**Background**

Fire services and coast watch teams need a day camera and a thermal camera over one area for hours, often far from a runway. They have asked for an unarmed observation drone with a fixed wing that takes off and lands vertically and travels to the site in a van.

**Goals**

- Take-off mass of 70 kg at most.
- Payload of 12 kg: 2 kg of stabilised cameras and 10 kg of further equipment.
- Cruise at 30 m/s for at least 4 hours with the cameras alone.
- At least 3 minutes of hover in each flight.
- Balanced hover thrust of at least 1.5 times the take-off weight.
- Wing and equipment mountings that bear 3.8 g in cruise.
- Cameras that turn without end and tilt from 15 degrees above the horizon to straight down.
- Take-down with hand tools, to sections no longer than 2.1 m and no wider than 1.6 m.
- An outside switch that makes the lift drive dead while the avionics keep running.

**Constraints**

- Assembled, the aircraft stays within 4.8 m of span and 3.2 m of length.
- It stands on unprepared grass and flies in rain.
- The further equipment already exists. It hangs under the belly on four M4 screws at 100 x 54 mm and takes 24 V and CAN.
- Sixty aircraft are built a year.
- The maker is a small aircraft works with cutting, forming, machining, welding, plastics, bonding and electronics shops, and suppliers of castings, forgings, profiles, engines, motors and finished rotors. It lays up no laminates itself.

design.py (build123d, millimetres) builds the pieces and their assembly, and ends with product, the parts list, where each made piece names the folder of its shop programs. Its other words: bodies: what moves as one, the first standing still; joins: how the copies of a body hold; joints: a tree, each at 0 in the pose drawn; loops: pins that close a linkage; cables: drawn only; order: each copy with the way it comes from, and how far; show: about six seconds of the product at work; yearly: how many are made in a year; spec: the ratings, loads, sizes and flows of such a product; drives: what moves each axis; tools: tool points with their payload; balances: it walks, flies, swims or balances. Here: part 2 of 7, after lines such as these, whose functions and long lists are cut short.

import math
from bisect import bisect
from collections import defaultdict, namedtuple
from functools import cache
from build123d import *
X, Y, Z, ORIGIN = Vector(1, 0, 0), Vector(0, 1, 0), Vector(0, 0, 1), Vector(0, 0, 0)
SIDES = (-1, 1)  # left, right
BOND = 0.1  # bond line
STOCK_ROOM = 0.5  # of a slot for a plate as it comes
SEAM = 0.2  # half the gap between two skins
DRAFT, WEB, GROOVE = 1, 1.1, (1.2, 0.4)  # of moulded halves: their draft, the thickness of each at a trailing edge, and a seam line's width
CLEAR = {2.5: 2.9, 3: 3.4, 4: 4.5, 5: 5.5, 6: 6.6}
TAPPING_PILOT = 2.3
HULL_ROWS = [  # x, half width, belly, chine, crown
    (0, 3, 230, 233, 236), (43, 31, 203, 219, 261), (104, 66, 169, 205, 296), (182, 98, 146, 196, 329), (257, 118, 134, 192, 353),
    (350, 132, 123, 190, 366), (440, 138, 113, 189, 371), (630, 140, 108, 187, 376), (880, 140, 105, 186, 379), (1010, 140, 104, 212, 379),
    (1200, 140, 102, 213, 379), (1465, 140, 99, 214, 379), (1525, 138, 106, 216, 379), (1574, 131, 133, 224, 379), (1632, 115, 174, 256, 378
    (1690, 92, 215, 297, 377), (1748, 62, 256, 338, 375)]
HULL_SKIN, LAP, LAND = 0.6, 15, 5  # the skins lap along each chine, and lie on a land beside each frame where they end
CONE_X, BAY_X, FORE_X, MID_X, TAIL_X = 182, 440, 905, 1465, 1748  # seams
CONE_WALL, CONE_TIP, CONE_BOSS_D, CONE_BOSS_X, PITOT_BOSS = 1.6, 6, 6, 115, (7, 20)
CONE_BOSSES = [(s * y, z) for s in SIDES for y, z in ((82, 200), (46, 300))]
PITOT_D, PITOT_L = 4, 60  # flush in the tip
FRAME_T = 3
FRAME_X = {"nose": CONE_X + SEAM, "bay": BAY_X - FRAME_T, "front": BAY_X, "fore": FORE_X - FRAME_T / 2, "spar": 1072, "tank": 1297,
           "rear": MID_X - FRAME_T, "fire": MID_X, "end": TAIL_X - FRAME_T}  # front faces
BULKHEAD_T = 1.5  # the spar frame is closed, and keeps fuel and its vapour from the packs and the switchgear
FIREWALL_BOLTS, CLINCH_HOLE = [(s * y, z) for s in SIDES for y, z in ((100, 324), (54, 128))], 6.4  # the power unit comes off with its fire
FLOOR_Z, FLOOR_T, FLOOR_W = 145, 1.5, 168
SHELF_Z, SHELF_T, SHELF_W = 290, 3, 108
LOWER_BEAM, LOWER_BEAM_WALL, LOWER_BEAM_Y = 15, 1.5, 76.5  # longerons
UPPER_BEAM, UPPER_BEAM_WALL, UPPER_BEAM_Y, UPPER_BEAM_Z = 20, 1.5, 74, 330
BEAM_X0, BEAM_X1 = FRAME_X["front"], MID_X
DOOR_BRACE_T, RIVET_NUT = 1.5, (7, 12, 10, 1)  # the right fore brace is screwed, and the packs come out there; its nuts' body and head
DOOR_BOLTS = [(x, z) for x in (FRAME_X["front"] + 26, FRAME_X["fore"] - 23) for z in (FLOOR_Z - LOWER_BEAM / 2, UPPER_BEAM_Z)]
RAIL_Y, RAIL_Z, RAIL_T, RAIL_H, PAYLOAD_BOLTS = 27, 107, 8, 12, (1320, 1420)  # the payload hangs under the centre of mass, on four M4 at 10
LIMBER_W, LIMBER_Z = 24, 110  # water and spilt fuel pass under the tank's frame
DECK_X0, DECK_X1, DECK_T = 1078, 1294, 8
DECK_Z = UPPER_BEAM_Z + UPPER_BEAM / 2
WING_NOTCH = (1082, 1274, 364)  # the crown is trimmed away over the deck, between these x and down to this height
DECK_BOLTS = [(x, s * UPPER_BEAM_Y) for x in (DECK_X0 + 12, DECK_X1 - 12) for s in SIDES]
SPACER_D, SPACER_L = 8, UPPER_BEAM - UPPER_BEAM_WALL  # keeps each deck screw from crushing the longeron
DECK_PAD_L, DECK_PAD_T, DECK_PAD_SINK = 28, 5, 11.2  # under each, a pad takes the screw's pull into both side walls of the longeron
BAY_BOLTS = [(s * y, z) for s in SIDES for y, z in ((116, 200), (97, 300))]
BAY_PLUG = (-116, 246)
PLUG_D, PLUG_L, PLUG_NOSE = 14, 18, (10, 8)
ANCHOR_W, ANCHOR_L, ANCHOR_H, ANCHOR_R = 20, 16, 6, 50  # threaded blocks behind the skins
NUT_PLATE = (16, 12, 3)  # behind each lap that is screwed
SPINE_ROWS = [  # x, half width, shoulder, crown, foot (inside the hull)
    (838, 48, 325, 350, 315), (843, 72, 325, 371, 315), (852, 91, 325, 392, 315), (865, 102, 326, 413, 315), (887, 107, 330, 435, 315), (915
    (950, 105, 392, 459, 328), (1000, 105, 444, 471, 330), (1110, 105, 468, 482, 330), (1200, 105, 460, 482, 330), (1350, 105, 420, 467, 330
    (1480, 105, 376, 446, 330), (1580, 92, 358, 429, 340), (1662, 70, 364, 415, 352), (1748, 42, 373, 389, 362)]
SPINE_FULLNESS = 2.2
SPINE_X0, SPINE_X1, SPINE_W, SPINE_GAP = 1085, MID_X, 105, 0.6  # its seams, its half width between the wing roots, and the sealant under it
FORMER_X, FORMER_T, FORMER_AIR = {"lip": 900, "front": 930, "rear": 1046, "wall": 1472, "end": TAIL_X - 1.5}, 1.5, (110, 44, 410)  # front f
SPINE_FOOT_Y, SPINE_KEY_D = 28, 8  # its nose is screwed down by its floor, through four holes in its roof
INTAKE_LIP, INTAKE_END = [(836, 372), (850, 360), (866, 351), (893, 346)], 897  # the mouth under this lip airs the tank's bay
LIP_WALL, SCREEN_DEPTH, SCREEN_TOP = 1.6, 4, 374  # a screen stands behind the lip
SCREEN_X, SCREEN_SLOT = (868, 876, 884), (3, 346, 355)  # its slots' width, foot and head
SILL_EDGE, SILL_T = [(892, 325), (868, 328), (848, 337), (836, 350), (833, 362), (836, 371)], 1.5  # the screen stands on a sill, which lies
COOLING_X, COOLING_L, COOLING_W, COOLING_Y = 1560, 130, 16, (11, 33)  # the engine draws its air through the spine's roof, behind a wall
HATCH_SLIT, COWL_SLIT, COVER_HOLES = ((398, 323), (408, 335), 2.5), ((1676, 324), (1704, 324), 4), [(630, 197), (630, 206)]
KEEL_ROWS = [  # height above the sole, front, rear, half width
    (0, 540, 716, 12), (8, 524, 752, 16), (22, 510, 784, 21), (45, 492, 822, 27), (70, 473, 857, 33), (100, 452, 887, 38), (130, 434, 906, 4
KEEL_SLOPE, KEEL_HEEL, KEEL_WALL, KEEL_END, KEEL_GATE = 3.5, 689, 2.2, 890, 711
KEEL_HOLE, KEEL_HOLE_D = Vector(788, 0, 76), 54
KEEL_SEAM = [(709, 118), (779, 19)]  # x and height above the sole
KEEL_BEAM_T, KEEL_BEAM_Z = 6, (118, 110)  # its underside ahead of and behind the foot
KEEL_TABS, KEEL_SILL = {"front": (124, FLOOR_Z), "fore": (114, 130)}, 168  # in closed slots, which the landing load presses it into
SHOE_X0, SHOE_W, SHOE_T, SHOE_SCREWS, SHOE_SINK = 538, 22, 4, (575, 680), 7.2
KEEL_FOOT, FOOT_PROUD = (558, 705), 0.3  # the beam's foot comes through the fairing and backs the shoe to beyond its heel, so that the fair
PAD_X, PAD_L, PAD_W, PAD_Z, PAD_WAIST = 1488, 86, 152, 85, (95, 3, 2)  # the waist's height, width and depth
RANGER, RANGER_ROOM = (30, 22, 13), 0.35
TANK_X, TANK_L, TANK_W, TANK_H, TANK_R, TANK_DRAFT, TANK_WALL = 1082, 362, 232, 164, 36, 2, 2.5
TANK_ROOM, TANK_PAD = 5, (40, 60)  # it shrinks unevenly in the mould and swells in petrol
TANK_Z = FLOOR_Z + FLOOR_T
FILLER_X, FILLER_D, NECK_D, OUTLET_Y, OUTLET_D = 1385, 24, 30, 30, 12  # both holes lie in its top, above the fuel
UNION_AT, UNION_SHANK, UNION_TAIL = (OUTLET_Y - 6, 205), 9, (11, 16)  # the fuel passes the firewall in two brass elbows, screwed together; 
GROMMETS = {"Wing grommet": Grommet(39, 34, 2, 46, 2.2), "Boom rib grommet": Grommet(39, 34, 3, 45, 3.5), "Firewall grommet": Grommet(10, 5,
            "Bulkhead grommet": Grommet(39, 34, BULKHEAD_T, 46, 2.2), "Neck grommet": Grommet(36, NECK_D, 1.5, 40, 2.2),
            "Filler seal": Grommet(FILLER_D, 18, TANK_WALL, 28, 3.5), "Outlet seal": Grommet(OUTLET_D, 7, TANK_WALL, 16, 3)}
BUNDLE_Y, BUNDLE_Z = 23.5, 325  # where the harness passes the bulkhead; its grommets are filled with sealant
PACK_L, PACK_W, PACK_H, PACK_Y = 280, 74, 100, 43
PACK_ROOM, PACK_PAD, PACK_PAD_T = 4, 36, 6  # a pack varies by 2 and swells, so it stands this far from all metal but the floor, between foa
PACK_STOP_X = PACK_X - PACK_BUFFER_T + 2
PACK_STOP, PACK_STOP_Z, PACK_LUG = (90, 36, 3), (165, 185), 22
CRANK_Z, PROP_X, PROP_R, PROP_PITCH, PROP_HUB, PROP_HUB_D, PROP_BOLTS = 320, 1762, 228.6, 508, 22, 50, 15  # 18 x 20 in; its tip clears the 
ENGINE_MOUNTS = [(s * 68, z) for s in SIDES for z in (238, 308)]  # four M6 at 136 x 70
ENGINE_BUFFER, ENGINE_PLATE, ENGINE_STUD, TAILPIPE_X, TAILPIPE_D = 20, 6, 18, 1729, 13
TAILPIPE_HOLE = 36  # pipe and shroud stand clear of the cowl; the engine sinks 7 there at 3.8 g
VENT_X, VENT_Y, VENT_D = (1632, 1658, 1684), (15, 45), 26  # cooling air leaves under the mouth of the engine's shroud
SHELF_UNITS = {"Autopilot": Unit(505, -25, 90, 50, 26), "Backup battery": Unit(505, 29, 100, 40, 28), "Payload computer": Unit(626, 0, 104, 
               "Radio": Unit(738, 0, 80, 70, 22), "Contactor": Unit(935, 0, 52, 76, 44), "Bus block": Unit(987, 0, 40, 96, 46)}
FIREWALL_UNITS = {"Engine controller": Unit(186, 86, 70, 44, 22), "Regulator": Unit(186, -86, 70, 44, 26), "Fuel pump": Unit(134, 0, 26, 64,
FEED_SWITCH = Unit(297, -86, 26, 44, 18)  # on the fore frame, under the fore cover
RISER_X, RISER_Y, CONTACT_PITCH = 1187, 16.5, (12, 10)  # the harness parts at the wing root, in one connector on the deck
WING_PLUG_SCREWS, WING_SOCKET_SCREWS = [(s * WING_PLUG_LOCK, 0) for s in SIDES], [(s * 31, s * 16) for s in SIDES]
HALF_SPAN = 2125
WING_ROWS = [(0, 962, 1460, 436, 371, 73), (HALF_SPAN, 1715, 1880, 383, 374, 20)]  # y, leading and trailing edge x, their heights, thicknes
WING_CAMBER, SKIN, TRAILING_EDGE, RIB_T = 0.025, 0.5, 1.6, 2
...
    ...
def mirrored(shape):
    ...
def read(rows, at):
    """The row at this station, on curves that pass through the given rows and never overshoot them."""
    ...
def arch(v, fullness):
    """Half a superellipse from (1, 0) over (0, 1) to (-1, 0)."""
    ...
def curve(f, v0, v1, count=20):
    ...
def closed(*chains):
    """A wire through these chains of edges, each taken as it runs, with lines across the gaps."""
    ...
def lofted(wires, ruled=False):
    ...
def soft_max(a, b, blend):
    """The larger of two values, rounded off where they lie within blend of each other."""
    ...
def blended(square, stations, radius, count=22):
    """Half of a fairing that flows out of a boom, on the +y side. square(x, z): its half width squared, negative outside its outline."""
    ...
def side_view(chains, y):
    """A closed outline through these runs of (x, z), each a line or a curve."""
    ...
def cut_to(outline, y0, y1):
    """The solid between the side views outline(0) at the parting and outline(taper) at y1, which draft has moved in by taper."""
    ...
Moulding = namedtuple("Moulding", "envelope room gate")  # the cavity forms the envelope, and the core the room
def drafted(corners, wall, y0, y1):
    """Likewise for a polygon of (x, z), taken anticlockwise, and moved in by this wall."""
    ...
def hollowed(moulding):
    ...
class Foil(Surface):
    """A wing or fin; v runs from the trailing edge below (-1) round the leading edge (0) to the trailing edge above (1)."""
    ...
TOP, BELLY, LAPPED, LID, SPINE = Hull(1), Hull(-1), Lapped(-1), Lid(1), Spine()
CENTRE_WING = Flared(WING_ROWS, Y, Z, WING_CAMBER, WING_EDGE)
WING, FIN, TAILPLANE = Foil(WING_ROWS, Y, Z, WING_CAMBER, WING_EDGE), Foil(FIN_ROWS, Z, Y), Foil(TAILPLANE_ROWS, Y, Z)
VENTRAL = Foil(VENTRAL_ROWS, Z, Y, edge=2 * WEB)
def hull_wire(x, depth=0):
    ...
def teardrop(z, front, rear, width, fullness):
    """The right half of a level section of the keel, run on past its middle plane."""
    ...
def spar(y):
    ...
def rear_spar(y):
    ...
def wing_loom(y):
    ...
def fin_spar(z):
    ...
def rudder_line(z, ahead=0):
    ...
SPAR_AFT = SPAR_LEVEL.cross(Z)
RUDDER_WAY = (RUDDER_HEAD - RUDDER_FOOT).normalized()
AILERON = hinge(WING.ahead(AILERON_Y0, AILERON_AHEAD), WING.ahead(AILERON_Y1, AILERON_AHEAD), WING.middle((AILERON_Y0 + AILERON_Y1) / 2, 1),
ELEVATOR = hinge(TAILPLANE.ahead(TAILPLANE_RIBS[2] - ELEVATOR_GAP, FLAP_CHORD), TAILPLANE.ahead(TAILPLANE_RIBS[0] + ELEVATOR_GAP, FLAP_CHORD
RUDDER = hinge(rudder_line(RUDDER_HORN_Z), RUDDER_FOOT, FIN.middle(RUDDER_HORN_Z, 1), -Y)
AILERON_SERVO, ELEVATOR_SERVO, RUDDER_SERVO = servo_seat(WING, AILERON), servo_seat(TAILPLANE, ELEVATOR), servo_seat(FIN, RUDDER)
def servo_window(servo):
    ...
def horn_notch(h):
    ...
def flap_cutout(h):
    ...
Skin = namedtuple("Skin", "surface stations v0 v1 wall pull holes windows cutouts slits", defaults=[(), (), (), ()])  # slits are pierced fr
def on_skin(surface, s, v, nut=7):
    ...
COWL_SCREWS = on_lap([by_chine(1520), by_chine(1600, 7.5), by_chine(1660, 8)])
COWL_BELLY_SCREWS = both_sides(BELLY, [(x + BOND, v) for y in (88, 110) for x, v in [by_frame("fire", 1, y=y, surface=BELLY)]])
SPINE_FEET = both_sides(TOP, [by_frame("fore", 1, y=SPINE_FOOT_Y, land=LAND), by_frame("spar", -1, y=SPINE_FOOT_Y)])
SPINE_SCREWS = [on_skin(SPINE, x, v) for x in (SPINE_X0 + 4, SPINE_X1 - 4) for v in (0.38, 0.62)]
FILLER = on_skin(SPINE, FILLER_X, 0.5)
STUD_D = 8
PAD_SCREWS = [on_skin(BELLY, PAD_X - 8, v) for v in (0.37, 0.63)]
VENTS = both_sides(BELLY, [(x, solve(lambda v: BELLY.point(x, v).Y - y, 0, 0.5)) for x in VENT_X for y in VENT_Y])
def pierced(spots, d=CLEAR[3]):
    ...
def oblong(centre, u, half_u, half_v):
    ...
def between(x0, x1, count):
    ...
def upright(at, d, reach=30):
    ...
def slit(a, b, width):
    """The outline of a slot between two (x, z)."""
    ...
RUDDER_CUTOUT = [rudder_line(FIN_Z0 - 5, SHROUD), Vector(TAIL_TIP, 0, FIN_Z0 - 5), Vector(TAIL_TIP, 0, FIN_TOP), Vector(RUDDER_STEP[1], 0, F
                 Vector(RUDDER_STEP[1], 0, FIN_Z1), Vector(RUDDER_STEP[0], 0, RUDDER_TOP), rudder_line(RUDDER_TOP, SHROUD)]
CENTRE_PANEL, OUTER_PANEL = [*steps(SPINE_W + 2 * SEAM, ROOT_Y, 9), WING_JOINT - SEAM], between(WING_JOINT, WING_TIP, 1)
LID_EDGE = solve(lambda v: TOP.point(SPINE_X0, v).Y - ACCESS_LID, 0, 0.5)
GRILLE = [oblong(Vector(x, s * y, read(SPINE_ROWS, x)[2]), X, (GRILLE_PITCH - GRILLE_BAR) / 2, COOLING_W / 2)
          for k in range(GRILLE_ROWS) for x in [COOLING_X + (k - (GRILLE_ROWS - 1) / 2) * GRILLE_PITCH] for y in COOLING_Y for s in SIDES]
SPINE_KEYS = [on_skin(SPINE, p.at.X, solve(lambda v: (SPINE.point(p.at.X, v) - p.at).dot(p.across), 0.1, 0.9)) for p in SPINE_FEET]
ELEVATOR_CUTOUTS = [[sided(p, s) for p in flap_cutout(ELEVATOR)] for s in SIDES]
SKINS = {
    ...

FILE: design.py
    "cowl belly": Skin(LAPPED, between(MID_X, TAIL_X, 28), 0, 1, HULL_SKIN, -Z,
                       pierced(PAD_SCREWS + COWL_BELLY_SCREWS + COWL_SCREWS) + pierced([on_skin(BELLY, TAILPIPE_X, 0.5)], TAILPIPE_HOLE) + pierced([on_skin(BELLY, PAD_X + 6, 0.5)], 8)
                       + pierced(VENTS, VENT_D)),
    "cowl top": Skin(TOP, between(MID_X, TAIL_X, 28), 0, 1, HULL_SKIN, Z, pierced(COWL_SCREWS), [oblong(Vector(COOLING_X, s * 26, 378), X, COOLING_L / 2, 18) for s in SIDES],
                     slits=[slit(*COWL_SLIT)]),
    "spine floor": Skin(LID, between(FORE_X, SPINE_X0, 20), LID_EDGE, 1 - LID_EDGE, HULL_SKIN, Z, pierced(SPINE_FEET)),
    "spine nose": Skin(SPINE, between(FORE_X, SPINE_X0, 18), 0, 1, HULL_SKIN, Z, pierced(SPINE_KEYS, SPINE_KEY_D)),
    "spine cover": Skin(SPINE, between(SPINE_X0, SPINE_X1, 19), 0, 1, HULL_SKIN, Z, pierced(SPINE_SCREWS) + [upright(FILLER.at, FILLER_D + 14)]),
    "spine tail": Skin(SPINE, between(SPINE_X1, TAIL_X, 18), 0, 1, HULL_SKIN, Z, (), GRILLE),
    "centre upper": Skin(CENTRE_WING, CENTRE_PANEL, 0, 1, SKIN, Z),
    "centre lower": Skin(CENTRE_WING, CENTRE_PANEL, 0, -1, SKIN, -Z, [upright(wing_loom(BOOM_Y) - Z * 20, SOCKET_PORT + 10), upright(spar(LOCK_Y) - Z * 28, 10, 10)],
                         [oblong(line(BOOM_Y) - Z * 25, SPAR_AFT, PYLON_STEM[k] / 2 + 2, PYLON_T / 2 + 1) for k, line in (("main", spar), ("rear", rear_spar))]),
    "outer upper": Skin(WING, OUTER_PANEL, 0, 1, SKIN, Z, (), (), [flap_cutout(AILERON)]),
    "outer lower": Skin(WING, OUTER_PANEL, 0, -1, SKIN, -Z, (), [servo_window(AILERON_SERVO)], [flap_cutout(AILERON), horn_notch(AILERON)]),
    "fin outer": Skin(FIN, between(FIN_Z0, FIN_Z1, 1), 0, 1, SKIN, Y, (), (), [RUDDER_CUTOUT]),
    "fin inner": Skin(FIN, between(FIN_Z0, FIN_Z1, 1), 0, -1, SKIN, -Y, (), [servo_window(RUDDER_SERVO)], [RUDDER_CUTOUT, horn_notch(RUDDER)]),
    "tailplane upper": Skin(TAILPLANE, between(-TAILPLANE_Y, TAILPLANE_Y, 1), 0, 1, SKIN, Z, (), (), ELEVATOR_CUTOUTS),
    "tailplane lower": Skin(TAILPLANE, between(-TAILPLANE_Y, TAILPLANE_Y, 1), 0, -1, SKIN, -Z, (),
                            [[sided(p, s) for p in servo_window(ELEVATOR_SERVO)] for s in SIDES], ELEVATOR_CUTOUTS + [[sided(p, s) for p in horn_notch(ELEVATOR)] for s in SIDES]),
}


@cache
def pressed(name):
    """A skin: lofted to its thickness, trimmed along the pull, and pierced."""
    skin = SKINS[name]
    with BuildPart() as part:
        add(skin.surface.shell(skin.stations, skin.v0, skin.v1, skin.wall))
        for outline in (*skin.windows, *skin.cutouts):
            level = outline[0].dot(skin.pull)
            add(prism([p + skin.pull * (level - p.dot(skin.pull)) for p in outline], skin.pull * 40), mode=Mode.SUBTRACT)
        for outline in skin.slits:
            add(prism(outline, Y * 200), mode=Mode.SUBTRACT)
        if skin.holes:
            add([rod(h.at, Vector(h.at) + Vector(h.along) * h.depth, h.d) for h in skin.holes], mode=Mode.SUBTRACT)
    return part.part


# ---------------------------------------------------------------- Fuselage skins and fairings
@cache
def nose_cone_moulding():
    end, (boss_d, boss_l) = CONE_X, PITOT_BOSS
    with BuildPart() as room:
        add(lofted([hull_wire(x, CONE_WALL) for x in steps(CONE_TIP, CONE_X + 2, 12)]))
        add([Solid.make_cone(CONE_BOSS_D / 2 + 0.7, CONE_BOSS_D / 2, CONE_X + 3 - CONE_BOSS_X, Plane((CONE_BOSS_X, y, z), z_dir=X)) for y, z in CONE_BOSSES], mode=Mode.SUBTRACT)
        add(Solid.make_cone(boss_d / 2 + 0.2, boss_d / 2, boss_l, Plane(NOSE_TIP, z_dir=X)), mode=Mode.SUBTRACT)
        add(rod(NOSE_TIP - X, NOSE_TIP + X * PITOT_L, PITOT_D + BOND))
        add(bores(Bore((CONE_X + 3, y, z), -X, TAPPING_PILOT, 15) for y, z in CONE_BOSSES))
    return Moulding(lofted([hull_wire(x) for x in steps(0, end, 10)]), room.part, TOP.sunk(end, 0.5, CONE_WALL / 2))


def make_nose_cone():
    return hollowed(nose_cone_moulding())


NOSE_TIP = Vector(0, 0, HULL_ROWS[0][3])


def make_right_bay_belly():
    return pressed("bay belly")


def make_left_bay_belly():
    return mirrored(pressed("bay belly"))


def make_turret_collar():
    def section(x):
        v = solve(lambda v: BELLY.point(x, v).Y - read(COLLAR_OUTLINE, x)[0], 0, 0.5)
        return closed(BELLY.chain(x, v, 1 - v, -COLLAR_T), BELLY.chain(x, 1 - v, v, 1))

    with BuildPart() as collar:
        add(lofted([section(x) for x in steps(COLLAR_OUTLINE[0][0], COLLAR_OUTLINE[-1][0], 12)]))
        add(BELLY.half(steps(COLLAR_OUTLINE[0][0] - 5, BAY_X, 8), -BOND), mode=Mode.SUBTRACT)
        add(rod(TURRET - Z * 60, TURRET + Z * 60, 2 * (BALL_R + TURRET_GAP)), mode=Mode.SUBTRACT)
    return collar.part


def make_right_bay_side():
    return pressed("bay side")


def make_left_bay_side():
    return mirrored(pressed("bay side"))


def make_hatch():
    return pressed("hatch")


def make_fore_belly():
    return pressed("fore belly")


def make_fore_cover():
    return pressed("fore cover")


def make_mid_belly():
    return pressed("mid belly")


def make_mid_top():
    x0, x1, sill = WING_NOTCH
    with BuildPart() as top:
        add(pressed("mid top"))
        add(block(x0, x1, -100, 100, sill, sill + 30), mode=Mode.SUBTRACT)
    return top.part


def make_cowl_belly():
    return pressed("cowl belly")


def make_cowl_top():
    return pressed("cowl top")


LIP_STATIONS = [SPINE_ROWS[0][0] + (FORE_X - SEAM - SPINE_ROWS[0][0]) * k ** 1.7 for k in steps(0, 1, 14)]


def dome(depth):
    """The spine's nose, this far inside its outer face."""
    def section(x):
        width, shoulder, crown, foot = read(SPINE_ROWS, x)
        at = x + depth * (LIP_STATIONS[-1] - x) / (LIP_STATIONS[-1] - LIP_STATIONS[0]) + (x == LIP_STATIONS[-1]) * depth / 4
        flank = curve(lambda v: Vector(at, (width - depth) * arch(v, SPINE_FULLNESS)[0], shoulder + (crown - depth - shoulder) * arch(v, SPINE_FULLNESS)[1]), 0, 1)
        a, b = flank @ 0, flank @ 1
        return closed([flank], [Edge.make_line((at, b.Y, foot - depth), (at, a.Y, foot - depth))])
    return lofted([section(x) for x in LIP_STATIONS])


def crown(above):
    return TOP.half(steps(LIP_STATIONS[0] - 20, FORE_X + 20, 6), -above)


@cache
def intake_lip_moulding():
    """The spine's round nose comes off with the fore cover; a mouth opens under it on each shoulder."""
    level = SPINE_ROWS[0][4] - 5
    mouth = side_view([INTAKE_LIP, [(INTAKE_END, INTAKE_LIP[-1][1] - 5), (INTAKE_END, level)], [(INTAKE_LIP[0][0], level), (INTAKE_LIP[0][0], level + 1)]], -150)
    with BuildPart() as envelope:
        add(dome(0))
        add(crown(BOND), mode=Mode.SUBTRACT)
        add(Solid.extrude(Face(mouth), Y * 300), mode=Mode.SUBTRACT)
    return Moulding(envelope.part, dome(LIP_WALL), SPINE.point(LIP_STATIONS[-1], 0.5) - Z * (LIP_WALL / 2))


def make_intake_lip():
    return hollowed(intake_lip_moulding())


@cache
def make_right_intake_screen():
    width, foot, head = SCREEN_SLOT
    inner = [(x, z - 1) for x, z in INTAKE_LIP[1:-1]] + [(SILL_EDGE[0][0], INTAKE_LIP[-1][1] - 1)]
    under = Plane((0, 60, 300), z_dir=(0, 1, 1))  # the sill's edges stand square to the shoulder
    sill = closed(*[[Edge.make_spline([TOP.point(x, TOP.at_height(x, z)).project_to_plane(under) for x, z in edge])] for edge in (inner, SILL_EDGE)])
    with BuildPart() as screen:
        add(dome(SCREEN_DEPTH) & block(LIP_STATIONS[0], SILL_EDGE[0][0], 0, 150, SPINE_ROWS[0][4], SCREEN_TOP))
        add(dome(SCREEN_DEPTH + LIP_WALL), mode=Mode.SUBTRACT)
        add([prism(slit((x, foot), (x, head), width), Y * 150) for x in SCREEN_X], mode=Mode.SUBTRACT)
        add(crown(BOND + SILL_T) & Solid.extrude(Face(sill), under.z_dir * 100))
        add(crown(BOND), mode=Mode.SUBTRACT)
    return screen.part


def make_left_intake_screen():
    return mirrored(make_right_intake_screen())


def on_crown(name):
    """A skin of the spine, trimmed level where it meets the hull."""
    def foot(x):
        width, shoulder, top, _ = read(SPINE_ROWS, x)

        def outside(v):
            p = TOP.sunk(x, v, -SPINE_GAP)
            return (p.Y / (width - HULL_SKIN)) ** SPINE_FULLNESS + (max(p.Z - shoulder, 0) / (top - HULL_SKIN - shoulder)) ** SPINE_FULLNESS - 1
        return x, TOP.sunk(x, solve(outside, 0.02, 0.499), -SPINE_GAP).Z

    stations = SKINS[name].stations
    x0, x1 = stations[0] - 1, stations[-1] + 1
    with BuildPart() as skin:
        add(pressed(name))
        add(Solid.extrude(Face(side_view([[foot(x) for x in steps(x0, x1, 24)], [(x1, 300), (x0, 300)]], -150)), Y * 300), mode=Mode.SUBTRACT)
    return skin.part


def make_spine_floor():
    return pressed("spine floor")


def make_spine_nose():
    return on_crown("spine nose")


def spine_notch():
    """The spine cover drops over the spars and looms inside each wing root."""
    a, b, foot = spar(SPINE_W), rear_spar(SPINE_W), SPINE_ROWS[0][4]
    return [(a.X - 28, foot), (a.X - 28, a.Z + 27), (a.X + 30, a.Z + 27), (b.X + 16, b.Z + 18), (b.X + 16, foot)]


def make_spine_cover():
    with BuildPart() as cover:
        add(on_crown("spine cover"))
        add(prism([(x, 0, z) for x, z in spine_notch()], Y * 120), mode=Mode.SUBTRACT)
    return cover.part


def make_spine_tail():
    return on_crown("spine tail")


HEEL_Z = (SHOE_T + FOOT_PROUD) * math.cos(math.radians(KEEL_SLOPE)) + SHOE_W / 2 * math.sin(math.radians(KEEL_SLOPE))
SOLE = Pos(KEEL_HEEL, 0, HEEL_Z) * Rot(0, KEEL_SLOPE, 0) * Pos(-KEEL_HEEL, 0, 0)

@cache
def keel_moulding():
    """The right half, about its sole."""
    def body(wall):
        rows = [(h, *read(KEEL_ROWS, max(h, 0))) for k in steps(0, 1, 9) for h in [(top + 1) * k ** 1.5 - 1]]
        return lofted([teardrop(h, a + 2 * wall, b - 2.5 * wall, w - wall, 2.4) for h, a, b, w in rows])

    def round_hole(wall):
        widening = 60 * math.tan(math.radians(DRAFT))
        return Solid.make_cone(*(KEEL_HOLE_D / 2 + wall + s * widening / 2 for s in (-1, 1)), 60, Plane(KEEL_HOLE - Y * 5, z_dir=Y)).moved(SOLE.inverse())

    (top, front, _, _), foot = KEEL_ROWS[-1], (KEEL_FOOT[0] - 1.5, KEEL_FOOT[1] + 1)
    corners = [(front, 0), (KEEL_END, 0), (KEEL_END, top - 2), (front, top - 2)]
    with BuildPart() as envelope:
        add(body(0) & drafted(corners, 0, 0, 50))
        add([round_hole(0), seam_line(KEEL_SEAM, body(GROOVE[1]))], mode=Mode.SUBTRACT)
    with BuildPart() as room:
        add(body(KEEL_WALL) & drafted(corners, KEEL_WALL, -1, 50))
        add(round_hole(KEEL_WALL), mode=Mode.SUBTRACT)
        add(BELLY.half(steps(BAY_X - 20, FORE_X + 30, 12), -BOND).moved(SOLE.inverse()))
        add(drafted([(foot[0], -2), (foot[1], -2), (foot[1], 6), (foot[0], 6)], 0, -2, KEEL_BEAM_T / 2 + 0.3))
    return Moulding(envelope.part, room.part, Vector(KEEL_GATE, 0, KEEL_WALL / 2))


@cache
def make_right_keel():
    return hollowed(keel_moulding())


def make_left_keel():
    return mirrored(make_right_keel())


def make_belly_pad():
    with BuildPart() as pad:
        for z, less in ((PAD_Z, 7), (PAD_Z + 8, 0), (PAD_Z + 45, 0)):
            with BuildSketch(Plane((PAD_X, 0, z))):
                RectangleRounded(PAD_L - less, PAD_W - 2 * less, 22)
        loft(ruled=True)
        with BuildSketch(Plane((PAD_X, 0, PAD_WAIST[0]))):
            Rectangle(2 * PAD_L, 2 * PAD_W)
            RectangleRounded(PAD_L - 2 * PAD_WAIST[2], PAD_W - 2 * PAD_WAIST[2], 22 - PAD_WAIST[2], mode=Mode.SUBTRACT)
        extrude(amount=PAD_WAIST[1], mode=Mode.SUBTRACT)
        add(BELLY.half(steps(PAD_X - 50, PAD_X + 50, 14), -BOND), mode=Mode.SUBTRACT)
        with Locations((PAD_X + 6, 0, PAD_Z)):
            Box(RANGER[0] + RANGER_ROOM, RANGER[1] + RANGER_ROOM, 80, mode=Mode.SUBTRACT)
        with Locations(*[(PAD_X, s * 28, PAD_Z + 4) for s in SIDES]):
            Box(PAD_L - 12, 26, 40, align=(Align.CENTER, Align.CENTER, Align.MIN), mode=Mode.SUBTRACT)  # pockets
        with Locations(*[(PAD_X, s * 63, PAD_Z + 4) for s in SIDES]):
            Box(PAD_L - 36, 12, 40, align=(Align.CENTER, Align.CENTER, Align.MIN), mode=Mode.SUBTRACT)
        add(bores(Bore(p.at, p.normal, TAPPING_PILOT, 10) for p in PAD_SCREWS), mode=Mode.SUBTRACT)
    return pad.part


# ---------------------------------------------------------------- Wing skins, tips and saddles
def make_right_centre_upper_skin():
    return pressed("centre upper")


def make_left_centre_upper_skin():
    return mirrored(pressed("centre upper"))


def make_right_centre_lower_skin():
    return pressed("centre lower")


def make_left_centre_lower_skin():
    return mirrored(pressed("centre lower"))


def make_right_outer_upper_skin():
    return pressed("outer upper")


def make_left_outer_upper_skin():
    return mirrored(pressed("outer upper"))


def make_right_outer_lower_skin():
    return pressed("outer lower")


def make_left_outer_lower_skin():
    return mirrored(pressed("outer lower"))


TIP_LIGHT_AT = Vector((TIP_LIGHT[0] + TIP_LIGHT[1]) / 2, HALF_SPAN - TIP_LIGHT[2] / 2, WING.middle(HALF_SPAN, 0.5).Z - 1)
TIP_LIGHT_WAY = (WING.middle(HALF_SPAN, 0.85) - WING.middle(HALF_SPAN, 0.15)).normalized()
TIP_LIGHT_LEAD = TIP_LIGHT_AT - TIP_LIGHT_WAY * 30


@cache
def make_right_wing_tip():
    rows = [(y, a + cut, b, high, low, t * share) for y, cut, share in ((WING_TIP, 0, 1), (HALF_SPAN - 24, 0, 1), (HALF_SPAN - 12, 1, 0.9), (HALF_SPAN - 4, 4, 0.7), (HALF_SPAN, 9, 0.5))
            for a, b, high, low, t in [read(WING_ROWS, y)]]
    hollow = [(y, a.X, b.X, a.Z + 0.1, b.Z + 0.1, (read(WING_ROWS, y)[4] - 2 * TIP_WALL) * share)  # closes like a roof
              for y, share in ((WING_TIP - 1, 1), (HALF_SPAN - 26, 1), (HALF_SPAN - 12, 0.1)) for a, b in [(WING.middle(y, 0.025), WING.middle(y, 0.86))]]
    with BuildPart() as tip:
        add(Foil(rows, Y, Z, WING_CAMBER).solid([r[0] for r in rows]))
        add(Foil(hollow, Y, Z, 0.83 * WING_CAMBER).solid([r[0] for r in hollow]), mode=Mode.SUBTRACT)
        with Locations(lay(TIP_LIGHT_AT, TIP_LIGHT_WAY, Y)):
            Box(TIP_LIGHT[1] - TIP_LIGHT[0] + BOND, TIP_LIGHT[2] + BOND, TIP_LIGHT[3] + BOND, mode=Mode.SUBTRACT)
        add(rod(TIP_LIGHT_LEAD - Y * 24, TIP_LIGHT_LEAD, 4), mode=Mode.SUBTRACT)
    return tip.part


def make_left_wing_tip():
    return mirrored(make_right_wing_tip())


SADDLE_DATUM = Vector(SADDLE_ENDS[0], 0, BOOM_Z)  # the saddle's halves have their origin here, on the boom's axis
SADDLE_STATIONS = range(1066, 1571, 8)


def under_wing(x, y):
    front, rear = read(WING_ROWS, y)[:2]
    return WING.point(y, -math.sqrt(min(max((x - front) / (rear - front), 0.01), 1))).Z


def saddle_square(x, z, less=0):
    """A cuff round the boom, which flows into a pylon; that flares into the wing."""
    (radius, blend), (front, rear, width), (share, height) = read(CUFF_ROWS, x), read(SADDLE_ROWS, z), SADDLE_FLARE
    below = under_wing(x, BOOM_Y) - z
    flare = 1 + share * min(max(1 - (below + less / 2) / height, 0), 1.3) ** 3
    width, front, rear = (width - less) * flare, front + 1.4 * less, rear - 2.5 * less
    widest = front + 0.42 * (rear - front)
    if x < widest:
        pylon = width ** 2 * (1 - ((widest - x) / (widest - front)) ** 2)
    else:
        pylon = soft_max(width * (1 - ((x - widest) / (rear - widest)) ** 5), max(WEB - less, 0.4), 12) ** 2
    pylon -= 8 * max(BOOM_Z + 14 - z, 0) ** 2  # it dies out in the cuff's flanks
    return -soft_max(-soft_max((radius - less) ** 2 - (z - BOOM_Z) ** 2, pylon, blend), -500 * (below + 16), 2000)


@cache
def saddle_body(less):
    return blended(lambda x, z: saddle_square(x, z, less), SADDLE_STATIONS, lambda x: read(CUFF_ROWS, x)[0] - less)


@cache
def saddle_moulding(side):
    """The outer (1) or inner (-1) half; they differ where they meet the swept wing."""
    def top(x):
        z = under_wing(x, BOOM_Y)
        for _ in range(6):
            rim = math.sqrt(max(saddle_square(x, z), 0))
            z = (z + min(under_wing(x, BOOM_Y + side * y) for y in (rim, max(rim - 5, 0))) - 2 * BOND) / 2
        return x, z

    (x0, x1), (tip, _), low = SADDLE_ENDS, SADDLE_EDGE[-1], BOOM_Z - 50
    roof = [top(x) for x in steps(tip, SADDLE_ROWS[-2][1], 24)]

    def outline(taper):
        return [[(x0 + taper, low), (x1 - taper, low)], [(x - taper, z + taper / 2) for x, z in SADDLE_EDGE], [(x - taper, z - taper / 8) for x, z in roof], [(x0 + taper, roof[-1][1]), (x0 + taper, BOOM_Z)]]

    bore = BOOM_Z + CUFF_ROWS[-1][1] - SADDLE_WALL / 2
    land = [[(x - 10, z + 2) for x, z in SADDLE_EDGE], [(tip - 10, 400), (tip + 30, 400)], [(tip + 30, bore), (x1 - 18, bore)]]  # the halves are bonded on it, along the trailing edge
    pad = block(FRONT_LOCK_X - LOCK_PAD[1] / 2 - 1, FRONT_LOCK_X + LOCK_PAD[1] / 2 + 1, -5, LOCK_PAD[0] / 2 + 1, low, BOOM_Z - 20)
    with BuildPart() as envelope:
        add(saddle_body(0) & cut_to(outline, 0, 70))
        add(seam_line(SADDLE_SEAM, saddle_body(GROOVE[1])), mode=Mode.SUBTRACT)
    with BuildPart() as room:
        add(saddle_body(SADDLE_WALL))
        add(Solid.extrude(Face(side_view(land, -30)), Y * 100), mode=Mode.SUBTRACT)
        add(pad)
    gate = Vector(SADDLE_GATE, 0, BOOM_Z - read(CUFF_ROWS, SADDLE_GATE)[0] + SADDLE_WALL / 2)
    return Moulding(*(part.part.moved(Pos(-SADDLE_DATUM)) for part in (envelope, room)), gate - SADDLE_DATUM)


@cache
def make_right_outer_saddle():
    return hollowed(saddle_moulding(1))


@cache
def make_left_inner_saddle():
    return hollowed(saddle_moulding(-1))


def make_left_outer_saddle():
    return mirrored(make_right_outer_saddle())


def make_right_inner_saddle():
    return mirrored(make_left_inner_saddle())


# ---------------------------------------------------------------- Tail skins and fairings
def make_right_fin_outer_skin():
    return pressed("fin outer")


def make_left_fin_outer_skin():
    return mirrored(pressed("fin outer"))


def make_right_fin_inner_skin():
    return pressed("fin inner")


def make_left_fin_inner_skin():
    return mirrored(pressed("fin inner"))


def make_tailplane_upper_skin():
    return pressed("tailplane upper")


def make_tailplane_lower_skin():
    return pressed("tailplane lower")


TAIL_DATUM = Vector(RUDDER_FOOT.X, 0, 0)  # the moulded and printed tail pieces have their origin here


def about_tail(builder):
    with BuildPart() as part:
        with Locations(-TAIL_DATUM):
            add(builder.part)
    return part.part


def seam_line(points, inside):
    """A groove on both faces along these (x, z), down to the body inside."""
    return fused(*[prism(slit(a, b, GROOVE[0]), Y * 60) for a, b in zip(points, points[1:])], less=[inside])


def fin_loom(z):
    return rudder_line(z, 82)


RUDDER_BEARINGS = (rudder_line(FIN_Z0 + 5), rudder_line(RUDDER_TOP - 5))
WIRE_END_AT = rudder_line(FIN_TOP - 1)
HINGE_WIRE = (rudder_line(FIN_Z0 - 21), WIRE_END_AT - RUDDER_WAY * (WIRE_END[1] - WIRE_END[2]))
TAIL_INSERTS = {"Tailplane spar insert": (TAILPLANE_SPAR_X, TAILPLANE_SPAR_D - 2 * TAILPLANE_SPAR_WALL), "Elevator spar insert": (ELEVATOR.at.X - CLOSING_AHEAD, CLOSING_D - 2 * CLOSING_WALL)}  # x, and the spar's bore


VENTRAL_WAY = (VENTRAL_ROD[1] - VENTRAL_ROD[0]).normalized()
LOOM_HOLE = 9
ROOT_STATIONS = [*range(2400, 2424, 6), *range(2424, 2520, 4), *range(2520, 2550, 6), *range(2550, 2807, 8)]


def root_square(x, z, less=0):
    """The boom's bulb and cone, which flow into the fin above and the ventral fin below."""
    (radius, blend), (front, rear, thickness) = read(BULB_ROWS, x), read(ROOT_ROWS, z)
    front, rear, thickness, web = front + 1.3 * less, rear - 10 * less, thickness - 2 * less, max(WEB - less, 0.4)
    u = min((x - front) / (rear - front), 1)
    v = math.sqrt(max(u, 0))
    fin = u * (5 * thickness * (0.2969 - 0.126 * v - 0.3516 * v ** 3 + 0.2843 * v ** 5 - 0.1036 * v ** 7) + web * v) ** 2
    beyond_joints = max(z - FIN_Z0 - 8, VENTRAL_ROWS[-1][0] - 8 - z, 0) / 14
    return soft_max((radius - less) ** 2 - (z - BOOM_Z) ** 2, fin, blend) + 60 * beyond_joints ** 3 * (1 - beyond_joints) * (u > 0) * v - 4 * beyond_joints ** 6


def root_body(less):
    return blended(lambda x, z: root_square(x, z, less), ROOT_STATIONS, lambda x: read(BULB_ROWS, x)[0] - less)


@cache
def tail_root_moulding():
    """The right half of the fairing round tail sleeve, fin spar and ventral rod."""
    low, start, (rib_x, rib_z), (slot_x0, slot_x1, slot_h) = VENTRAL_ROWS[-1][0], REAR_BOOM.end + SEAM, ROOT_RIB, BULB_SLOT

    def outline(taper, x0=start, floor=low, roof=FIN_Z0, land=0):
        below, above = ([(x - taper - land * (h / CONE_EDGE[0][1]) ** 2 - land / 2 * (k == len(CONE_EDGE) - 1), BOOM_Z + s * (h - taper - land * h / 90)) for k, (x, h) in enumerate(CONE_EDGE)] for s in SIDES)
        edge = [(read(ROOT_ROWS, z)[1] - taper - land, z + s * taper) for z, s in ((floor, 1), (roof, -1))]
        return [[(x0 + taper, edge[0][1]), edge[0]], below, [below[-1], (below[-1][0] + TAIL_TIP - CONE_EDGE[-1][0], BOOM_Z), above[-1]], above[::-1], [edge[1], (x0 + taper, edge[1][1])]]

    def rib(taper):
        return [[(rib_x - taper, rib_z - 1 - taper), (TAIL_TIP, rib_z - 1 - taper)], [(TAIL_TIP, rib_z + 1 + taper), (rib_x - taper, rib_z + 1 + taper)]]

    inside = Foil([(z, a + 4, b - 24, 0, 0, t - 4.6) for z, a, b, _, _, t in FIN_ROWS], Z, Y)
    with BuildPart() as envelope:
        add(root_body(0) & cut_to(outline, 0, 40))
        skin = root_body(GROOVE[1])
        for seam in ROOT_SEAMS:
            add(seam_line(seam, skin), mode=Mode.SUBTRACT)
        for lap in (FIN.solid([FIN_Z0 - 2, FIN_Z0 + FIN_LAP], SKIN + BOND, 0.79), rod(rudder_line(FIN_Z0 - 2), RUDDER_BEARINGS[0], 7)):  # the skins lap on the first, and the rudder stands on the second
            add(lap & block(start, TAIL_TIP, 0, 40, low, FIN_TOP))
    with BuildPart() as room:
        add(root_body(ROOT_WALL) & cut_to(lambda taper: outline(taper, start - 5, low + ROOT_WALL, FIN_Z0 - ROOT_DECK, ROOT_LAND), -2, 40))
        add(cut_to(rib, -3, 40), mode=Mode.SUBTRACT)
        add(inside.solid([FIN_Z0 - ROOT_DECK - 2, FIN_Z0 + FIN_LAP + 1], 0, 0.82))
        add(rod(rudder_line(FIN_REAR_SPAR[0] - 3, FIN_CLOSING_AHEAD), rudder_line(FIN_Z0 + 30, FIN_CLOSING_AHEAD), CLOSING_D + 2 * BOND))
        add(rod(*HINGE_WIRE, HINGE_D + 2 * BOND))
        add(rod(VENTRAL_ROD[0] + VENTRAL_WAY * 80, VENTRAL_ROD[1], VENTRAL_ROD_D + 2 * BOND))
        add(cut_to(lambda taper: [[(slot_x0 + taper, BOOM_Z + s * (slot_h / 2 - taper)), (slot_x1 - taper, BOOM_Z + s * (slot_h / 2 - taper))][::-s] for s in SIDES], 5, 30))
    return Moulding(*(part.part.moved(Pos(-TAIL_DATUM)) for part in (envelope, room)), Vector(ROOT_GATE, 0, low + ROOT_WALL / 2) - TAIL_DATUM)


@cache
def make_right_tail_root():
    return hollowed(tail_root_moulding())


def make_left_tail_root():
    return mirrored(make_right_tail_root())


@cache
def ventral_moulding():
    """The right shell."""
    (sole, *_), (top, *_), (x0, x1, base) = VENTRAL_ROWS[0], VENTRAL_ROWS[-1], VENTRAL_FOOT
    heights = [r[0] for r in VENTRAL_ROWS]
    corners = [(2490, sole), (TAIL_TIP, sole), (TAIL_TIP, top - BOND), (2490, top - BOND)]
    inside = Foil([(z, a + 4, b - 0.1 * (b - a), 0, 0, t - 2 * VENTRAL_WALL) for z, a, b, _, _, t in VENTRAL_ROWS], Z, Y, edge=2)
    with BuildPart() as envelope:
        add(VENTRAL.solid([sole - 1, *heights[1:]]) & drafted(corners, 0, 0, 15))
        add(seam_line(VENTRAL_SEAM, VENTRAL.solid(heights[-2:], GROOVE[1], 0.98)), mode=Mode.SUBTRACT)
    with BuildPart() as room:
        add(inside.solid(heights) & drafted(corners, VENTRAL_RIB, -1, 15))
        add(rod(*VENTRAL_ROD, VENTRAL_ROD_D + 2 * BOND))
        add(drafted([(x0, sole - 2), (x1, sole - 2), (x1, base), (x0, base)], -2 * BOND, -1, VENTRAL_FOOT_T / 2 + BOND))
    return Moulding(*(part.part.moved(Pos(-TAIL_DATUM)) for part in (envelope, room)), Vector(VENTRAL_GATE, 0, top - VENTRAL_RIB / 2) - TAIL_DATUM)


@cache
def make_right_ventral_shell():
    return hollowed(ventral_moulding())


def make_left_ventral_shell():
    return mirrored(make_right_ventral_shell())


@cache
def make_right_fin_cap():
    inboard = TAILPLANE_Y - BOOM_Y
    step = [Vector(RUDDER_STEP[0] + 0.6, 0, RUDDER_TOP), Vector(TAIL_TIP + 9, 0, RUDDER_TOP), Vector(TAIL_TIP + 9, 0, FIN_TOP + 1), Vector(2600, 0, FIN_TOP + 1),
            Vector(2600, 0, FIN_Z1), Vector(RUDDER_STEP[1] + 0.6, 0, FIN_Z1)]
    front = FIN.middle(FIN_Z1, 0).X - 1
    tongue = [Vector(front, 0, FIN_Z1 - FIN_LAP), rudder_line(FIN_Z1 - FIN_LAP, 14), rudder_line(RUDDER_TOP, 9), Vector(2770, 0, RUDDER_TOP), Vector(2770, 0, FIN_Z1 + 3), Vector(front, 0, FIN_Z1 + 3)]
    with BuildPart() as cap:
        add(FIN.solid([RUDDER_TOP - 5, FIN_TOP]) & prism(step, Y * 30))
        add(FIN.solid([RUDDER_TOP - 5, FIN_TOP], SKIN + BOND, 0.93) & prism(tongue, Y * 30))
        add(TAILPLANE.solid([inboard, -0.3]))
        add(rod(RUDDER_BEARINGS[1], rudder_line(RUDDER_TOP + 4), 7))
        add(rod(fin_spar(FIN_Z1 - 2 * FIN_LAP), fin_spar(FIN_Z1 - FIN_LAP / 2), FIN_SPAR.d + 4))
        add(rod(fin_spar(FIN_Z1 - 30), fin_spar(FIN_SPAR.end), FIN_SPAR.d + 2 * BOND), mode=Mode.SUBTRACT)
        add(rod(HINGE_WIRE[0], rudder_line(FIN_TOP + 3), HINGE_D + 2.4 * BOND), mode=Mode.SUBTRACT)
        add(rod(WIRE_END_AT - RUDDER_WAY * (WIRE_END[1] + 2), rudder_line(FIN_TOP + 3), WIRE_END_PILOT), mode=Mode.SUBTRACT)
        for x, _ in TAIL_INSERTS.values():
            add(rod((x, inboard - 1, TAILPLANE_Z), (x, 20, TAILPLANE_Z), CAP_SLEEVE_D + 2.4 * BOND), mode=Mode.SUBTRACT)
        add(block(TAIL_LOOM_X - 14, TAIL_LOOM_X + 7, -5.5, 4, FIN_Z1 - 20, TAILPLANE_Z + 4), mode=Mode.SUBTRACT)  # the elevator's lead turns here
        add(rod((TAIL_LOOM_X, inboard - 1, TAILPLANE_Z - 1), (TAIL_LOOM_X, 0, TAILPLANE_Z - 1), 12), mode=Mode.SUBTRACT)
    return about_tail(cap)


def make_left_fin_cap():
    return mirrored(make_right_fin_cap())


def wedge(centre, radius, tip, edge=TRAILING_EDGE):
    """A control surface's section: a round nose, and flat faces to a blunt trailing edge."""
    lean = math.asin((radius - edge / 2) / (tip - centre).length)
    a, b = (centre + Vector(math.sin(lean), s * math.cos(lean), 0) * radius for s in SIDES)
    return closed([Edge.make_three_point_arc(a, centre - X * radius, b)], [Edge.make_line(tip + Y * (edge / 2), tip - Y * (edge / 2))])


RUDDER_HORN_TAIL = 22


@cache
def rudder_moulding():
    """The right shell."""
    foot, head = FIN_Z0 + RUDDER_GAP, RUDDER_TOP - RUDDER_GAP

    def body(depth, land=0):
        def section(z, r):
            slope = (r - WEB) / (FIN.middle(z, 1) - rudder_line(z)).length
            return wedge(rudder_line(z), r - depth, FIN.middle(z, 1) - X * land, 2 * (WEB - depth + land * slope))
        return lofted([section(z, r) for z, r in zip((FIN_Z0, RUDDER_TOP), RUDDER_R)])

    def thrust_face(at, level):
        """Square to the hinge; behind it the end is level."""
        heel = at + RUDDER.aft * 5
        return [at - RUDDER.aft * 14, heel, heel + RUDDER_WAY * ((level - heel.Z) / RUDDER_WAY.Z), Vector(TAIL_TIP, 0, level)]

    horn = [RUDDER.at + RUDDER.aft * x + RUDDER.along * t for x, t in ((-14, -0.1), (RUDDER_HORN_TAIL + BOND, -0.1), (RUDDER_HORN_TAIL + BOND, FLAP_CAP + 0.1), (-14, FLAP_CAP + 0.1))]
    corners = [(p.X, p.Z) for p in thrust_face(RUDDER_BEARINGS[0] + RUDDER_WAY * 0.3, foot) + thrust_face(RUDDER_BEARINGS[1] - RUDDER_WAY * 0.3, head)[::-1] + horn]
    with BuildPart() as envelope:
        add(body(0) & drafted(corners, 0, 0, 12))
        add([seam_line([(rudder_line(z).X + behind, z) for z in RUDDER_MARK_Z], body(GROOVE[1])) for behind in RUDDER_MARKS], mode=Mode.SUBTRACT)
    with BuildPart() as room:
        add(body(RUDDER_WALL, RUDDER_LAND) & drafted(corners, RUDDER_RIB, -2, 12))
        add(rod(*HINGE_WIRE, HINGE_D + 0.3))
    gate = Vector(RUDDER_FOOT.X + 30, 0, foot + RUDDER_RIB / 2)
    return Moulding(*(part.part.moved(Pos(-TAIL_DATUM)) for part in (envelope, room)), gate - TAIL_DATUM)


@cache
def make_right_rudder_shell():
    return hollowed(rudder_moulding())


def make_left_rudder_shell():
    return mirrored(make_right_rudder_shell())


# ---------------------------------------------------------------- Plates, tubes and turned pieces
def through(points, d, thickness, kind="drill"):
    return [Bore((x, y, thickness / 2), -Z, d, thickness + 1, kind) for x, y in points]


def plate(sketch, thickness, holes=()):
    """A flat piece, even about z = 0."""
    with BuildPart() as part:
        extrude(sketch.sketch, amount=thickness / 2, both=True)
        if holes:
            add(bores(holes), mode=Mode.SUBTRACT)
    return part.part


def circles(points, d):
    with Locations(*points):
        Circle(d / 2, mode=Mode.SUBTRACT)


def opening(x0, x1, y0, y1, radius):
    with Locations(((x0 + x1) / 2, (y0 + y1) / 2)):
        RectangleRounded(x1 - x0, y1 - y0, radius, mode=Mode.SUBTRACT)


def panel(x0, x1, y0, y1, radius):
    with Locations(((x0 + x1) / 2, (y0 + y1) / 2)):
        RectangleRounded(x1 - x0, y1 - y0, radius)


def tube(d, wall, length, holes=(), mitres=(0, 0), square=False):
    """Stock along z from 0; a mitre leans the end by tan x."""
    with BuildPart() as part:
        with BuildSketch(Plane.XY.offset(-d)):
            if square:
                RectangleRounded(d, d, wall)
                Rectangle(d - 2 * wall, d - 2 * wall, mode=Mode.SUBTRACT)
            else:
                Circle(d / 2)
                if wall:
                    Circle(d / 2 - wall, mode=Mode.SUBTRACT)
        extrude(amount=length + 2 * d)
        for z, mitre, keep in zip((0, length), mitres, (Keep.TOP, Keep.BOTTOM)):
            split(bisect_by=Plane((0, 0, z), z_dir=(-math.tan(math.radians(mitre)), 0, 1)), keep=keep)
        if holes:
            add(bores(holes), mode=Mode.SUBTRACT)
    return part.part


def turned(profile, holes=()):
    """A closed (radius, z) profile, revolved about z."""
    with BuildPart() as part:
        with BuildSketch(Plane.XZ):
            with BuildLine():
                Polyline(*profile, close=True)
            make_face()
        revolve(axis=Axis.Z)
        if holes:
            add(bores(holes), mode=Mode.SUBTRACT)
    return part.part


def ring(bore, outside, z0, z1):
    return turned([(bore / 2, z0), (outside / 2, z0), (outside / 2, z1), (bore / 2, z1)])


def radial(z, outside, wall, d, side):
    """A hole through one wall of a tube, on its +x (1) or -x (-1) side."""
    return Bore((side * outside / 2, 0, z), -X * side, d, wall + 1 + outside / 2 - math.sqrt(outside ** 2 - d ** 2) / 2)


Seat = namedtuple("Seat", "d start end inside")  # along a tube; one on the outside begins at the tube's tip, with a taper


def seat_profile(seat):
    r = seat.d / 2
    return [(r - LEAD_IN[0], 0), (r, LEAD_IN[1]), (r, seat.end)]


def seated(stock, seats):
    """The tube with its bore honed or its outside ground along these seats."""
    with BuildPart() as part:
        add(stock)
        for seat in seats:
            cut = post(seat.d, seat.start, seat.end) if seat.inside else turned([*seat_profile(seat), (seat.d, seat.end), (seat.d, 0)])
            add(cut, mode=Mode.SUBTRACT)
    return part.part


# ---------------------------------------------------------------- Fuselage structure
def unit_screws(u):
    return [(s * (u.length / 2 - 6), s * (u.width / 2 - 6)) for s in SIDES]


def across_hull(x):
    return lay((x, 0, 0), Y, Z)


def frame_place(name):
    return across_hull(FRAME_X[name] + (BULKHEAD_T if name == "spar" else FRAME_T) / 2)


def frame_outline(name):
    """The inside of the skins and of their laps, at the frame's narrower face."""
    faces = FRAME_X[name], min(FRAME_X[name] + FRAME_T, TAIL_X - SEAM)
    x = min(faces, key=lambda x: read(HULL_ROWS, x)[0])
    add(Face(hull_wire(x, HULL_SKIN + BOND).moved(across_hull(x).inverse())))
    lips = [LAPPED.lip(x, HULL_SKIN + BOND) for x in faces]
    with Locations(*[(s * (min(p.Y for p in lips) + 5), max(p.Z for p in lips) + 0.5) for s in SIDES]):
        Rectangle(10, 60, align=(Align.CENTER, Align.MAX), mode=Mode.SUBTRACT)


def longeron_seats():
    for size, y, z in ((LOWER_BEAM, LOWER_BEAM_Y, FLOOR_Z - LOWER_BEAM / 2), (UPPER_BEAM, UPPER_BEAM_Y, UPPER_BEAM_Z)):
        with Locations((-y, z), (y, z)):
            Rectangle(size + 2 * BOND, size + 2 * BOND, mode=Mode.SUBTRACT)


def shelf_slots():
    for s in SIDES:
        opening(s * 36 - 15.2, s * 36 + 15.2, TURRET_SHELF_Z - BOND, TURRET_SHELF_Z + PLATE_T + BOND, 0.1)


def keel_slot(name):
    opening(-KEEL_BEAM_T / 2 - BOND, KEEL_BEAM_T / 2 + BOND, KEEL_TABS[name][0] - BOND, KEEL_TABS[name][1] + BOND / 2, 0.1)


def shelf_window():
    opening(-SHELF_W / 2 - 4, SHELF_W / 2 + 4, SHELF_Z - BOND / 2, 356, 3)


def tank_window():
    """The tank slides through it with room all round; the payload rails end below it."""
    opening(-TANK_W / 2 - TANK_ROOM, TANK_W / 2 + TANK_ROOM, FLOOR_Z - BOND, TANK_Z + TANK_H + TANK_ROOM, TANK_R + TANK_ROOM - 3)
    opening(-FLOOR_W / 2 - 1, FLOOR_W / 2 + 1, FLOOR_Z - BOND, FLOOR_Z + 20, 1)
    with Locations(*[(s * RAIL_Y, RAIL_Z + RAIL_H / 2) for s in SIDES]):
        Rectangle(RAIL_T + STOCK_ROOM, RAIL_H + 2 * BOND, mode=Mode.SUBTRACT)


def make_nose_frame():
    with BuildSketch() as sketch:
        frame_outline("nose")
        opening(-70, 70, 162, TURRET_SHELF_Z - 9, 24)
        opening(-64, 64, TURRET_SHELF_Z + 12, 288, 20)
        opening(-30, 30, 297, 313, 7)
        shelf_slots()
        circles(CONE_BOSSES, CLEAR[3])
    return plate(sketch, FRAME_T)


def make_bay_frame():
    with BuildSketch() as sketch:
        frame_outline("bay")
        opening(-102, 102, 132, TURRET_SHELF_Z - 10, 36)
        opening(-84, 84, TURRET_SHELF_Z + 13, 346, 40)
        shelf_slots()
        circles(BAY_BOLTS, CLEAR[5])
        circles([BAY_PLUG], PLUG_D + 2 * BOND)
    return plate(sketch, FRAME_T)

def make_front_frame():
    with BuildSketch() as sketch:
        frame_outline("front")
        opening(-100, 100, KEEL_SILL, SHELF_Z - 12, 12)
        shelf_window()
        longeron_seats()
        keel_slot("front")
        circles(BAY_BOLTS, CLEAR[5])
        circles([BAY_PLUG], PLUG_D + 2 * BOND)
    return plate(sketch, FRAME_T)


def make_fore_frame():
    half = PACK_Y + PACK_W / 2 + PACK_ROOM + 1
    with BuildSketch() as sketch:
        frame_outline("fore")
        opening(-half, half, FLOOR_Z - BOND, TANK_Z + PACK_H + PACK_ROOM, 1)  # holds the packs down, through its edge pads
        opening(-56, 56, TANK_Z + PACK_H - 12, SHELF_Z - 12, 8)
        for s in SIDES:
            opening(s * 110 - 15, s * 110 + 15, 170, 280, 14)
        shelf_window()
        longeron_seats()
        keel_slot("fore")
    return plate(sketch, FRAME_T, DRILLED["fore frame"])


SHELF_TAB = 60


def make_spar_frame():
    with BuildSketch() as sketch:
        frame_outline("spar")
        longeron_seats()
        opening(-SHELF_TAB / 2 - BOND, SHELF_TAB / 2 + BOND, SHELF_Z - BOND, SHELF_Z + SHELF_T + BOND, 0.1)
        circles([(s * BUNDLE_Y, BUNDLE_Z) for s in SIDES], GROMMETS["Bulkhead grommet"].hole)
    return plate(sketch, BULKHEAD_T)


def make_tank_frame():
    with BuildSketch() as sketch:
        frame_outline("tank")
        tank_window()
        opening(-54, 54, TANK_Z + TANK_H + TANK_ROOM + 8, 360, 12)
        opening(-LIMBER_W / 2, LIMBER_W / 2, LIMBER_Z - 20, LIMBER_Z, 4)
        longeron_seats()
    return plate(sketch, FRAME_T)


def make_rear_frame():
    pump = FIREWALL_UNITS["Fuel pump"]
    with BuildSketch() as sketch:
        frame_outline("rear")
        tank_window()
        opening(-58, 58, TANK_Z + TANK_H - 12, 360, 12)
        longeron_seats()
        circles(FIREWALL_BOLTS, CLINCH_HOLE)
        circles([(pump.y - b, pump.x + a) for a, b in unit_screws(pump)], 4)  # room for the tips of the pump's screws
    return plate(sketch, FRAME_T)


Land = namedtuple("Land", "surface frame side end")  # end: the height at which it stops, clear of the laps and the anchors
LANDS = {"Front belly land": Land(BELLY, "front", 1, 178), "Fore belly land": Land(BELLY, "fore", -1, 178), "Mid belly land": Land(BELLY, "fore", 1, 178),
         "Rear belly land": Land(BELLY, "rear", -1, 204), "Mid top land": Land(TOP, "fore", 1, 208), "Rear top land": Land(TOP, "rear", -1, 256)}


def land_x(name):
    _, frame, side, _ = LANDS[name]
    return FRAME_X[frame] + FRAME_T / 2 + side * (FRAME_T + LAND + BOND) / 2


def land(name):
    """An arch beside a frame, which widens the bond of the skin that ends there."""
    surface, end, depth = LANDS[name].surface, LANDS[name].end, HULL_SKIN + 1.5 * BOND
    x = min((land_x(name) + s * LAND / 2 for s in SIDES), key=lambda x: surface.point(x, surface.at_height(x, end)).Y)
    v = surface.at_height(x, end)
    with BuildSketch() as sketch:
        add(Face(closed(surface.chain(x, v, 1 - v, depth), surface.chain(x, 1 - v, v, depth + LAND)).moved(across_hull(x).inverse())))
    return plate(sketch, LAND)


def make_front_belly_land():
    return land("Front belly land")


def make_fore_belly_land():
    return land("Fore belly land")


def make_mid_belly_land():
    return land("Mid belly land")


def make_rear_belly_land():
    return land("Rear belly land")


def make_mid_top_land():
    return land("Mid top land")


def make_rear_top_land():
    return land("Rear top land")


def former(key):
    """Stands across the spine, on the fore cover, on its floor or on the cowl."""
    ahead, faces = FORMER_X[key] < SPINE_X0, (FORMER_X[key], FORMER_X[key] + FORMER_T)
    x, under = faces[not ahead], faces[ahead]  # the faces at which the spine is lowest and the hull highest
    wall, floored = (LIP_WALL, False) if key == "lip" else (HULL_SKIN, ahead)
    with BuildSketch() as sketch:
        add(Face(closed(SPINE.chain(x, 0, 1, wall + BOND)).moved(across_hull(x).inverse())))
        add(Face(closed(TOP.chain(under, 0, 1, -BOND - floored * (HULL_SKIN + BOND))).moved(across_hull(under).inverse())), mode=Mode.SUBTRACT)
        if ahead:
            width, height, level = FORMER_AIR
            with Locations((0, level)):
                SlotOverall(width, height, mode=Mode.SUBTRACT)
    return plate(sketch, FORMER_T)


def make_lip_former():
    return former("lip")


def make_front_former():
    return former("front")


def make_rear_former():
    return former("rear")


def make_spine_wall():
    return former("wall")


def make_spine_end():
    return former("end")


# The firewall is bedded on the rear frame in fireproof sealant, and each lead fills a grommet of its own, so that no vapour reaches the cowl
FIREWALL_PORTS = {(s, k): (s * 44, 345 + 7 * k) for s in SIDES for k in SIDES}


def make_firewall():
    with BuildSketch() as sketch:
        frame_outline("fire")
        circles(FIREWALL_BOLTS, CLEAR[5])
        circles(ENGINE_MOUNTS, CLEAR[6])
        circles(FIREWALL_PORTS.values(), GROMMETS["Firewall grommet"].hole)
        circles([UNION_AT], STUD_D + 0.4)
    return plate(sketch, FRAME_T, DRILLED["firewall"])


def make_end_plate():
    with BuildSketch() as sketch:
        frame_outline("end")
        circles([(0, CRANK_Z)], PROP_HUB_D + 6)
        opening(-16, 16, CRANK_Z, 400, 1)  # drops off the crankshaft with the lower cowl
    return plate(sketch, FRAME_T)


DECK_PLACE = Pos((DECK_X0 + DECK_X1) / 2, 0, DECK_Z + DECK_T / 2)
COLLAR_BOLTS = {"main": 35, "rear": 23}
WING_BOLTS = [sided(Vector(p.X, p.Y, DECK_Z + DECK_T), s) for s in SIDES for key, line in (("main", spar), ("rear", rear_spar)) for k in SIDES
              for p in [line(COLLAR_Y) + SPAR_AFT * (k * COLLAR_BOLTS[key])]]
DRILLED = {
    "lower longeron": [Bore((LOWER_BEAM / 2, 0, x - BEAM_X0), -X, RIVET_NUT[0], LOWER_BEAM_WALL + 2) for x, _ in DOOR_BOLTS[::2]],
    "upper longeron": [Bore((0, s * UPPER_BEAM / 2, x - BEAM_X0), -Y * s, d, UPPER_BEAM_WALL + 2) for x, _ in DECK_BOLTS[::2] for s, d in ((1, CLEAR[5]), (-1, SPACER_D + 0.5))]
    + [Bore((UPPER_BEAM / 2, 0, x - BEAM_X0), -X, RIVET_NUT[0], UPPER_BEAM_WALL + 2) for x, _ in DOOR_BOLTS[::2]],
    "door brace": through(DOOR_BOLTS, 5.1, DOOR_BRACE_T),
    "payload rail": [Bore((x, RAIL_Z, 0), Y, 4, RAIL_H + 1, "tap") for x in PAYLOAD_BOLTS],
    "nut plate": through([(0, 0)], 3, NUT_PLATE[2], "tap"),
    "deck pad": through([(0, 0)], CLEAR[5], DECK_PAD_T),
    "wing deck": through([(x - DECK_PLACE.position.X, y) for x, y in DECK_BOLTS], 5, DECK_T, "tap")
    + through([(p.X - DECK_PLACE.position.X, p.Y) for p in WING_BOLTS], 6, DECK_T, "tap")
    + through([(RISER_X + x - DECK_PLACE.position.X, -y) for x, y in WING_SOCKET_SCREWS], 3, DECK_T, "tap"),
    "fore frame": through([(FEED_SWITCH.y + b, FEED_SWITCH.x + a) for a, b in unit_screws(FEED_SWITCH)], 3, FRAME_T, "tap"),
    "shoe": through([(x, 0) for x in SHOE_SCREWS], CLEAR[3], SHOE_T),
    "anchor": [Bore((0, 0, 0), -Y, 3, ANCHOR_H + 1, "tap")],
    "nut block": [Bore((0, 0, 0), -Y, 4, NUT_BLOCK_H + 1, "tap")],
    "firewall": through([(u.y - b, u.x + a) for u in FIREWALL_UNITS.values() for a, b in unit_screws(u)], 3, FRAME_T, "tap"),
    "avionics shelf": through([(u.x + a, u.y + b) for u in SHELF_UNITS.values() for a, b in unit_screws(u)], 3, SHELF_T, "tap"),
    "keel beam": [Bore((p.X, p.Z, 0), (n.X, n.Z, 0), 3, 10, "blind") for x in SHOE_SCREWS for p, n in [(spot(SOLE, x, 0, -FOOT_PROUD), way(SOLE, Z))]]
    + [Bore((PACK_STOP_X, z, 0), X, 3, 10, "blind") for z in PACK_STOP_Z],
    "tank": [Bore((FILLER_X - TANK_X - TANK_L / 2, y, TANK_H / 2), -Z, d, TANK_WALL + 2) for y, d in ((0, FILLER_D), (OUTLET_Y, OUTLET_D))],
}


def make_lower_longeron():
    return tube(LOWER_BEAM, LOWER_BEAM_WALL, BEAM_X1 - BEAM_X0, DRILLED["lower longeron"], square=True)
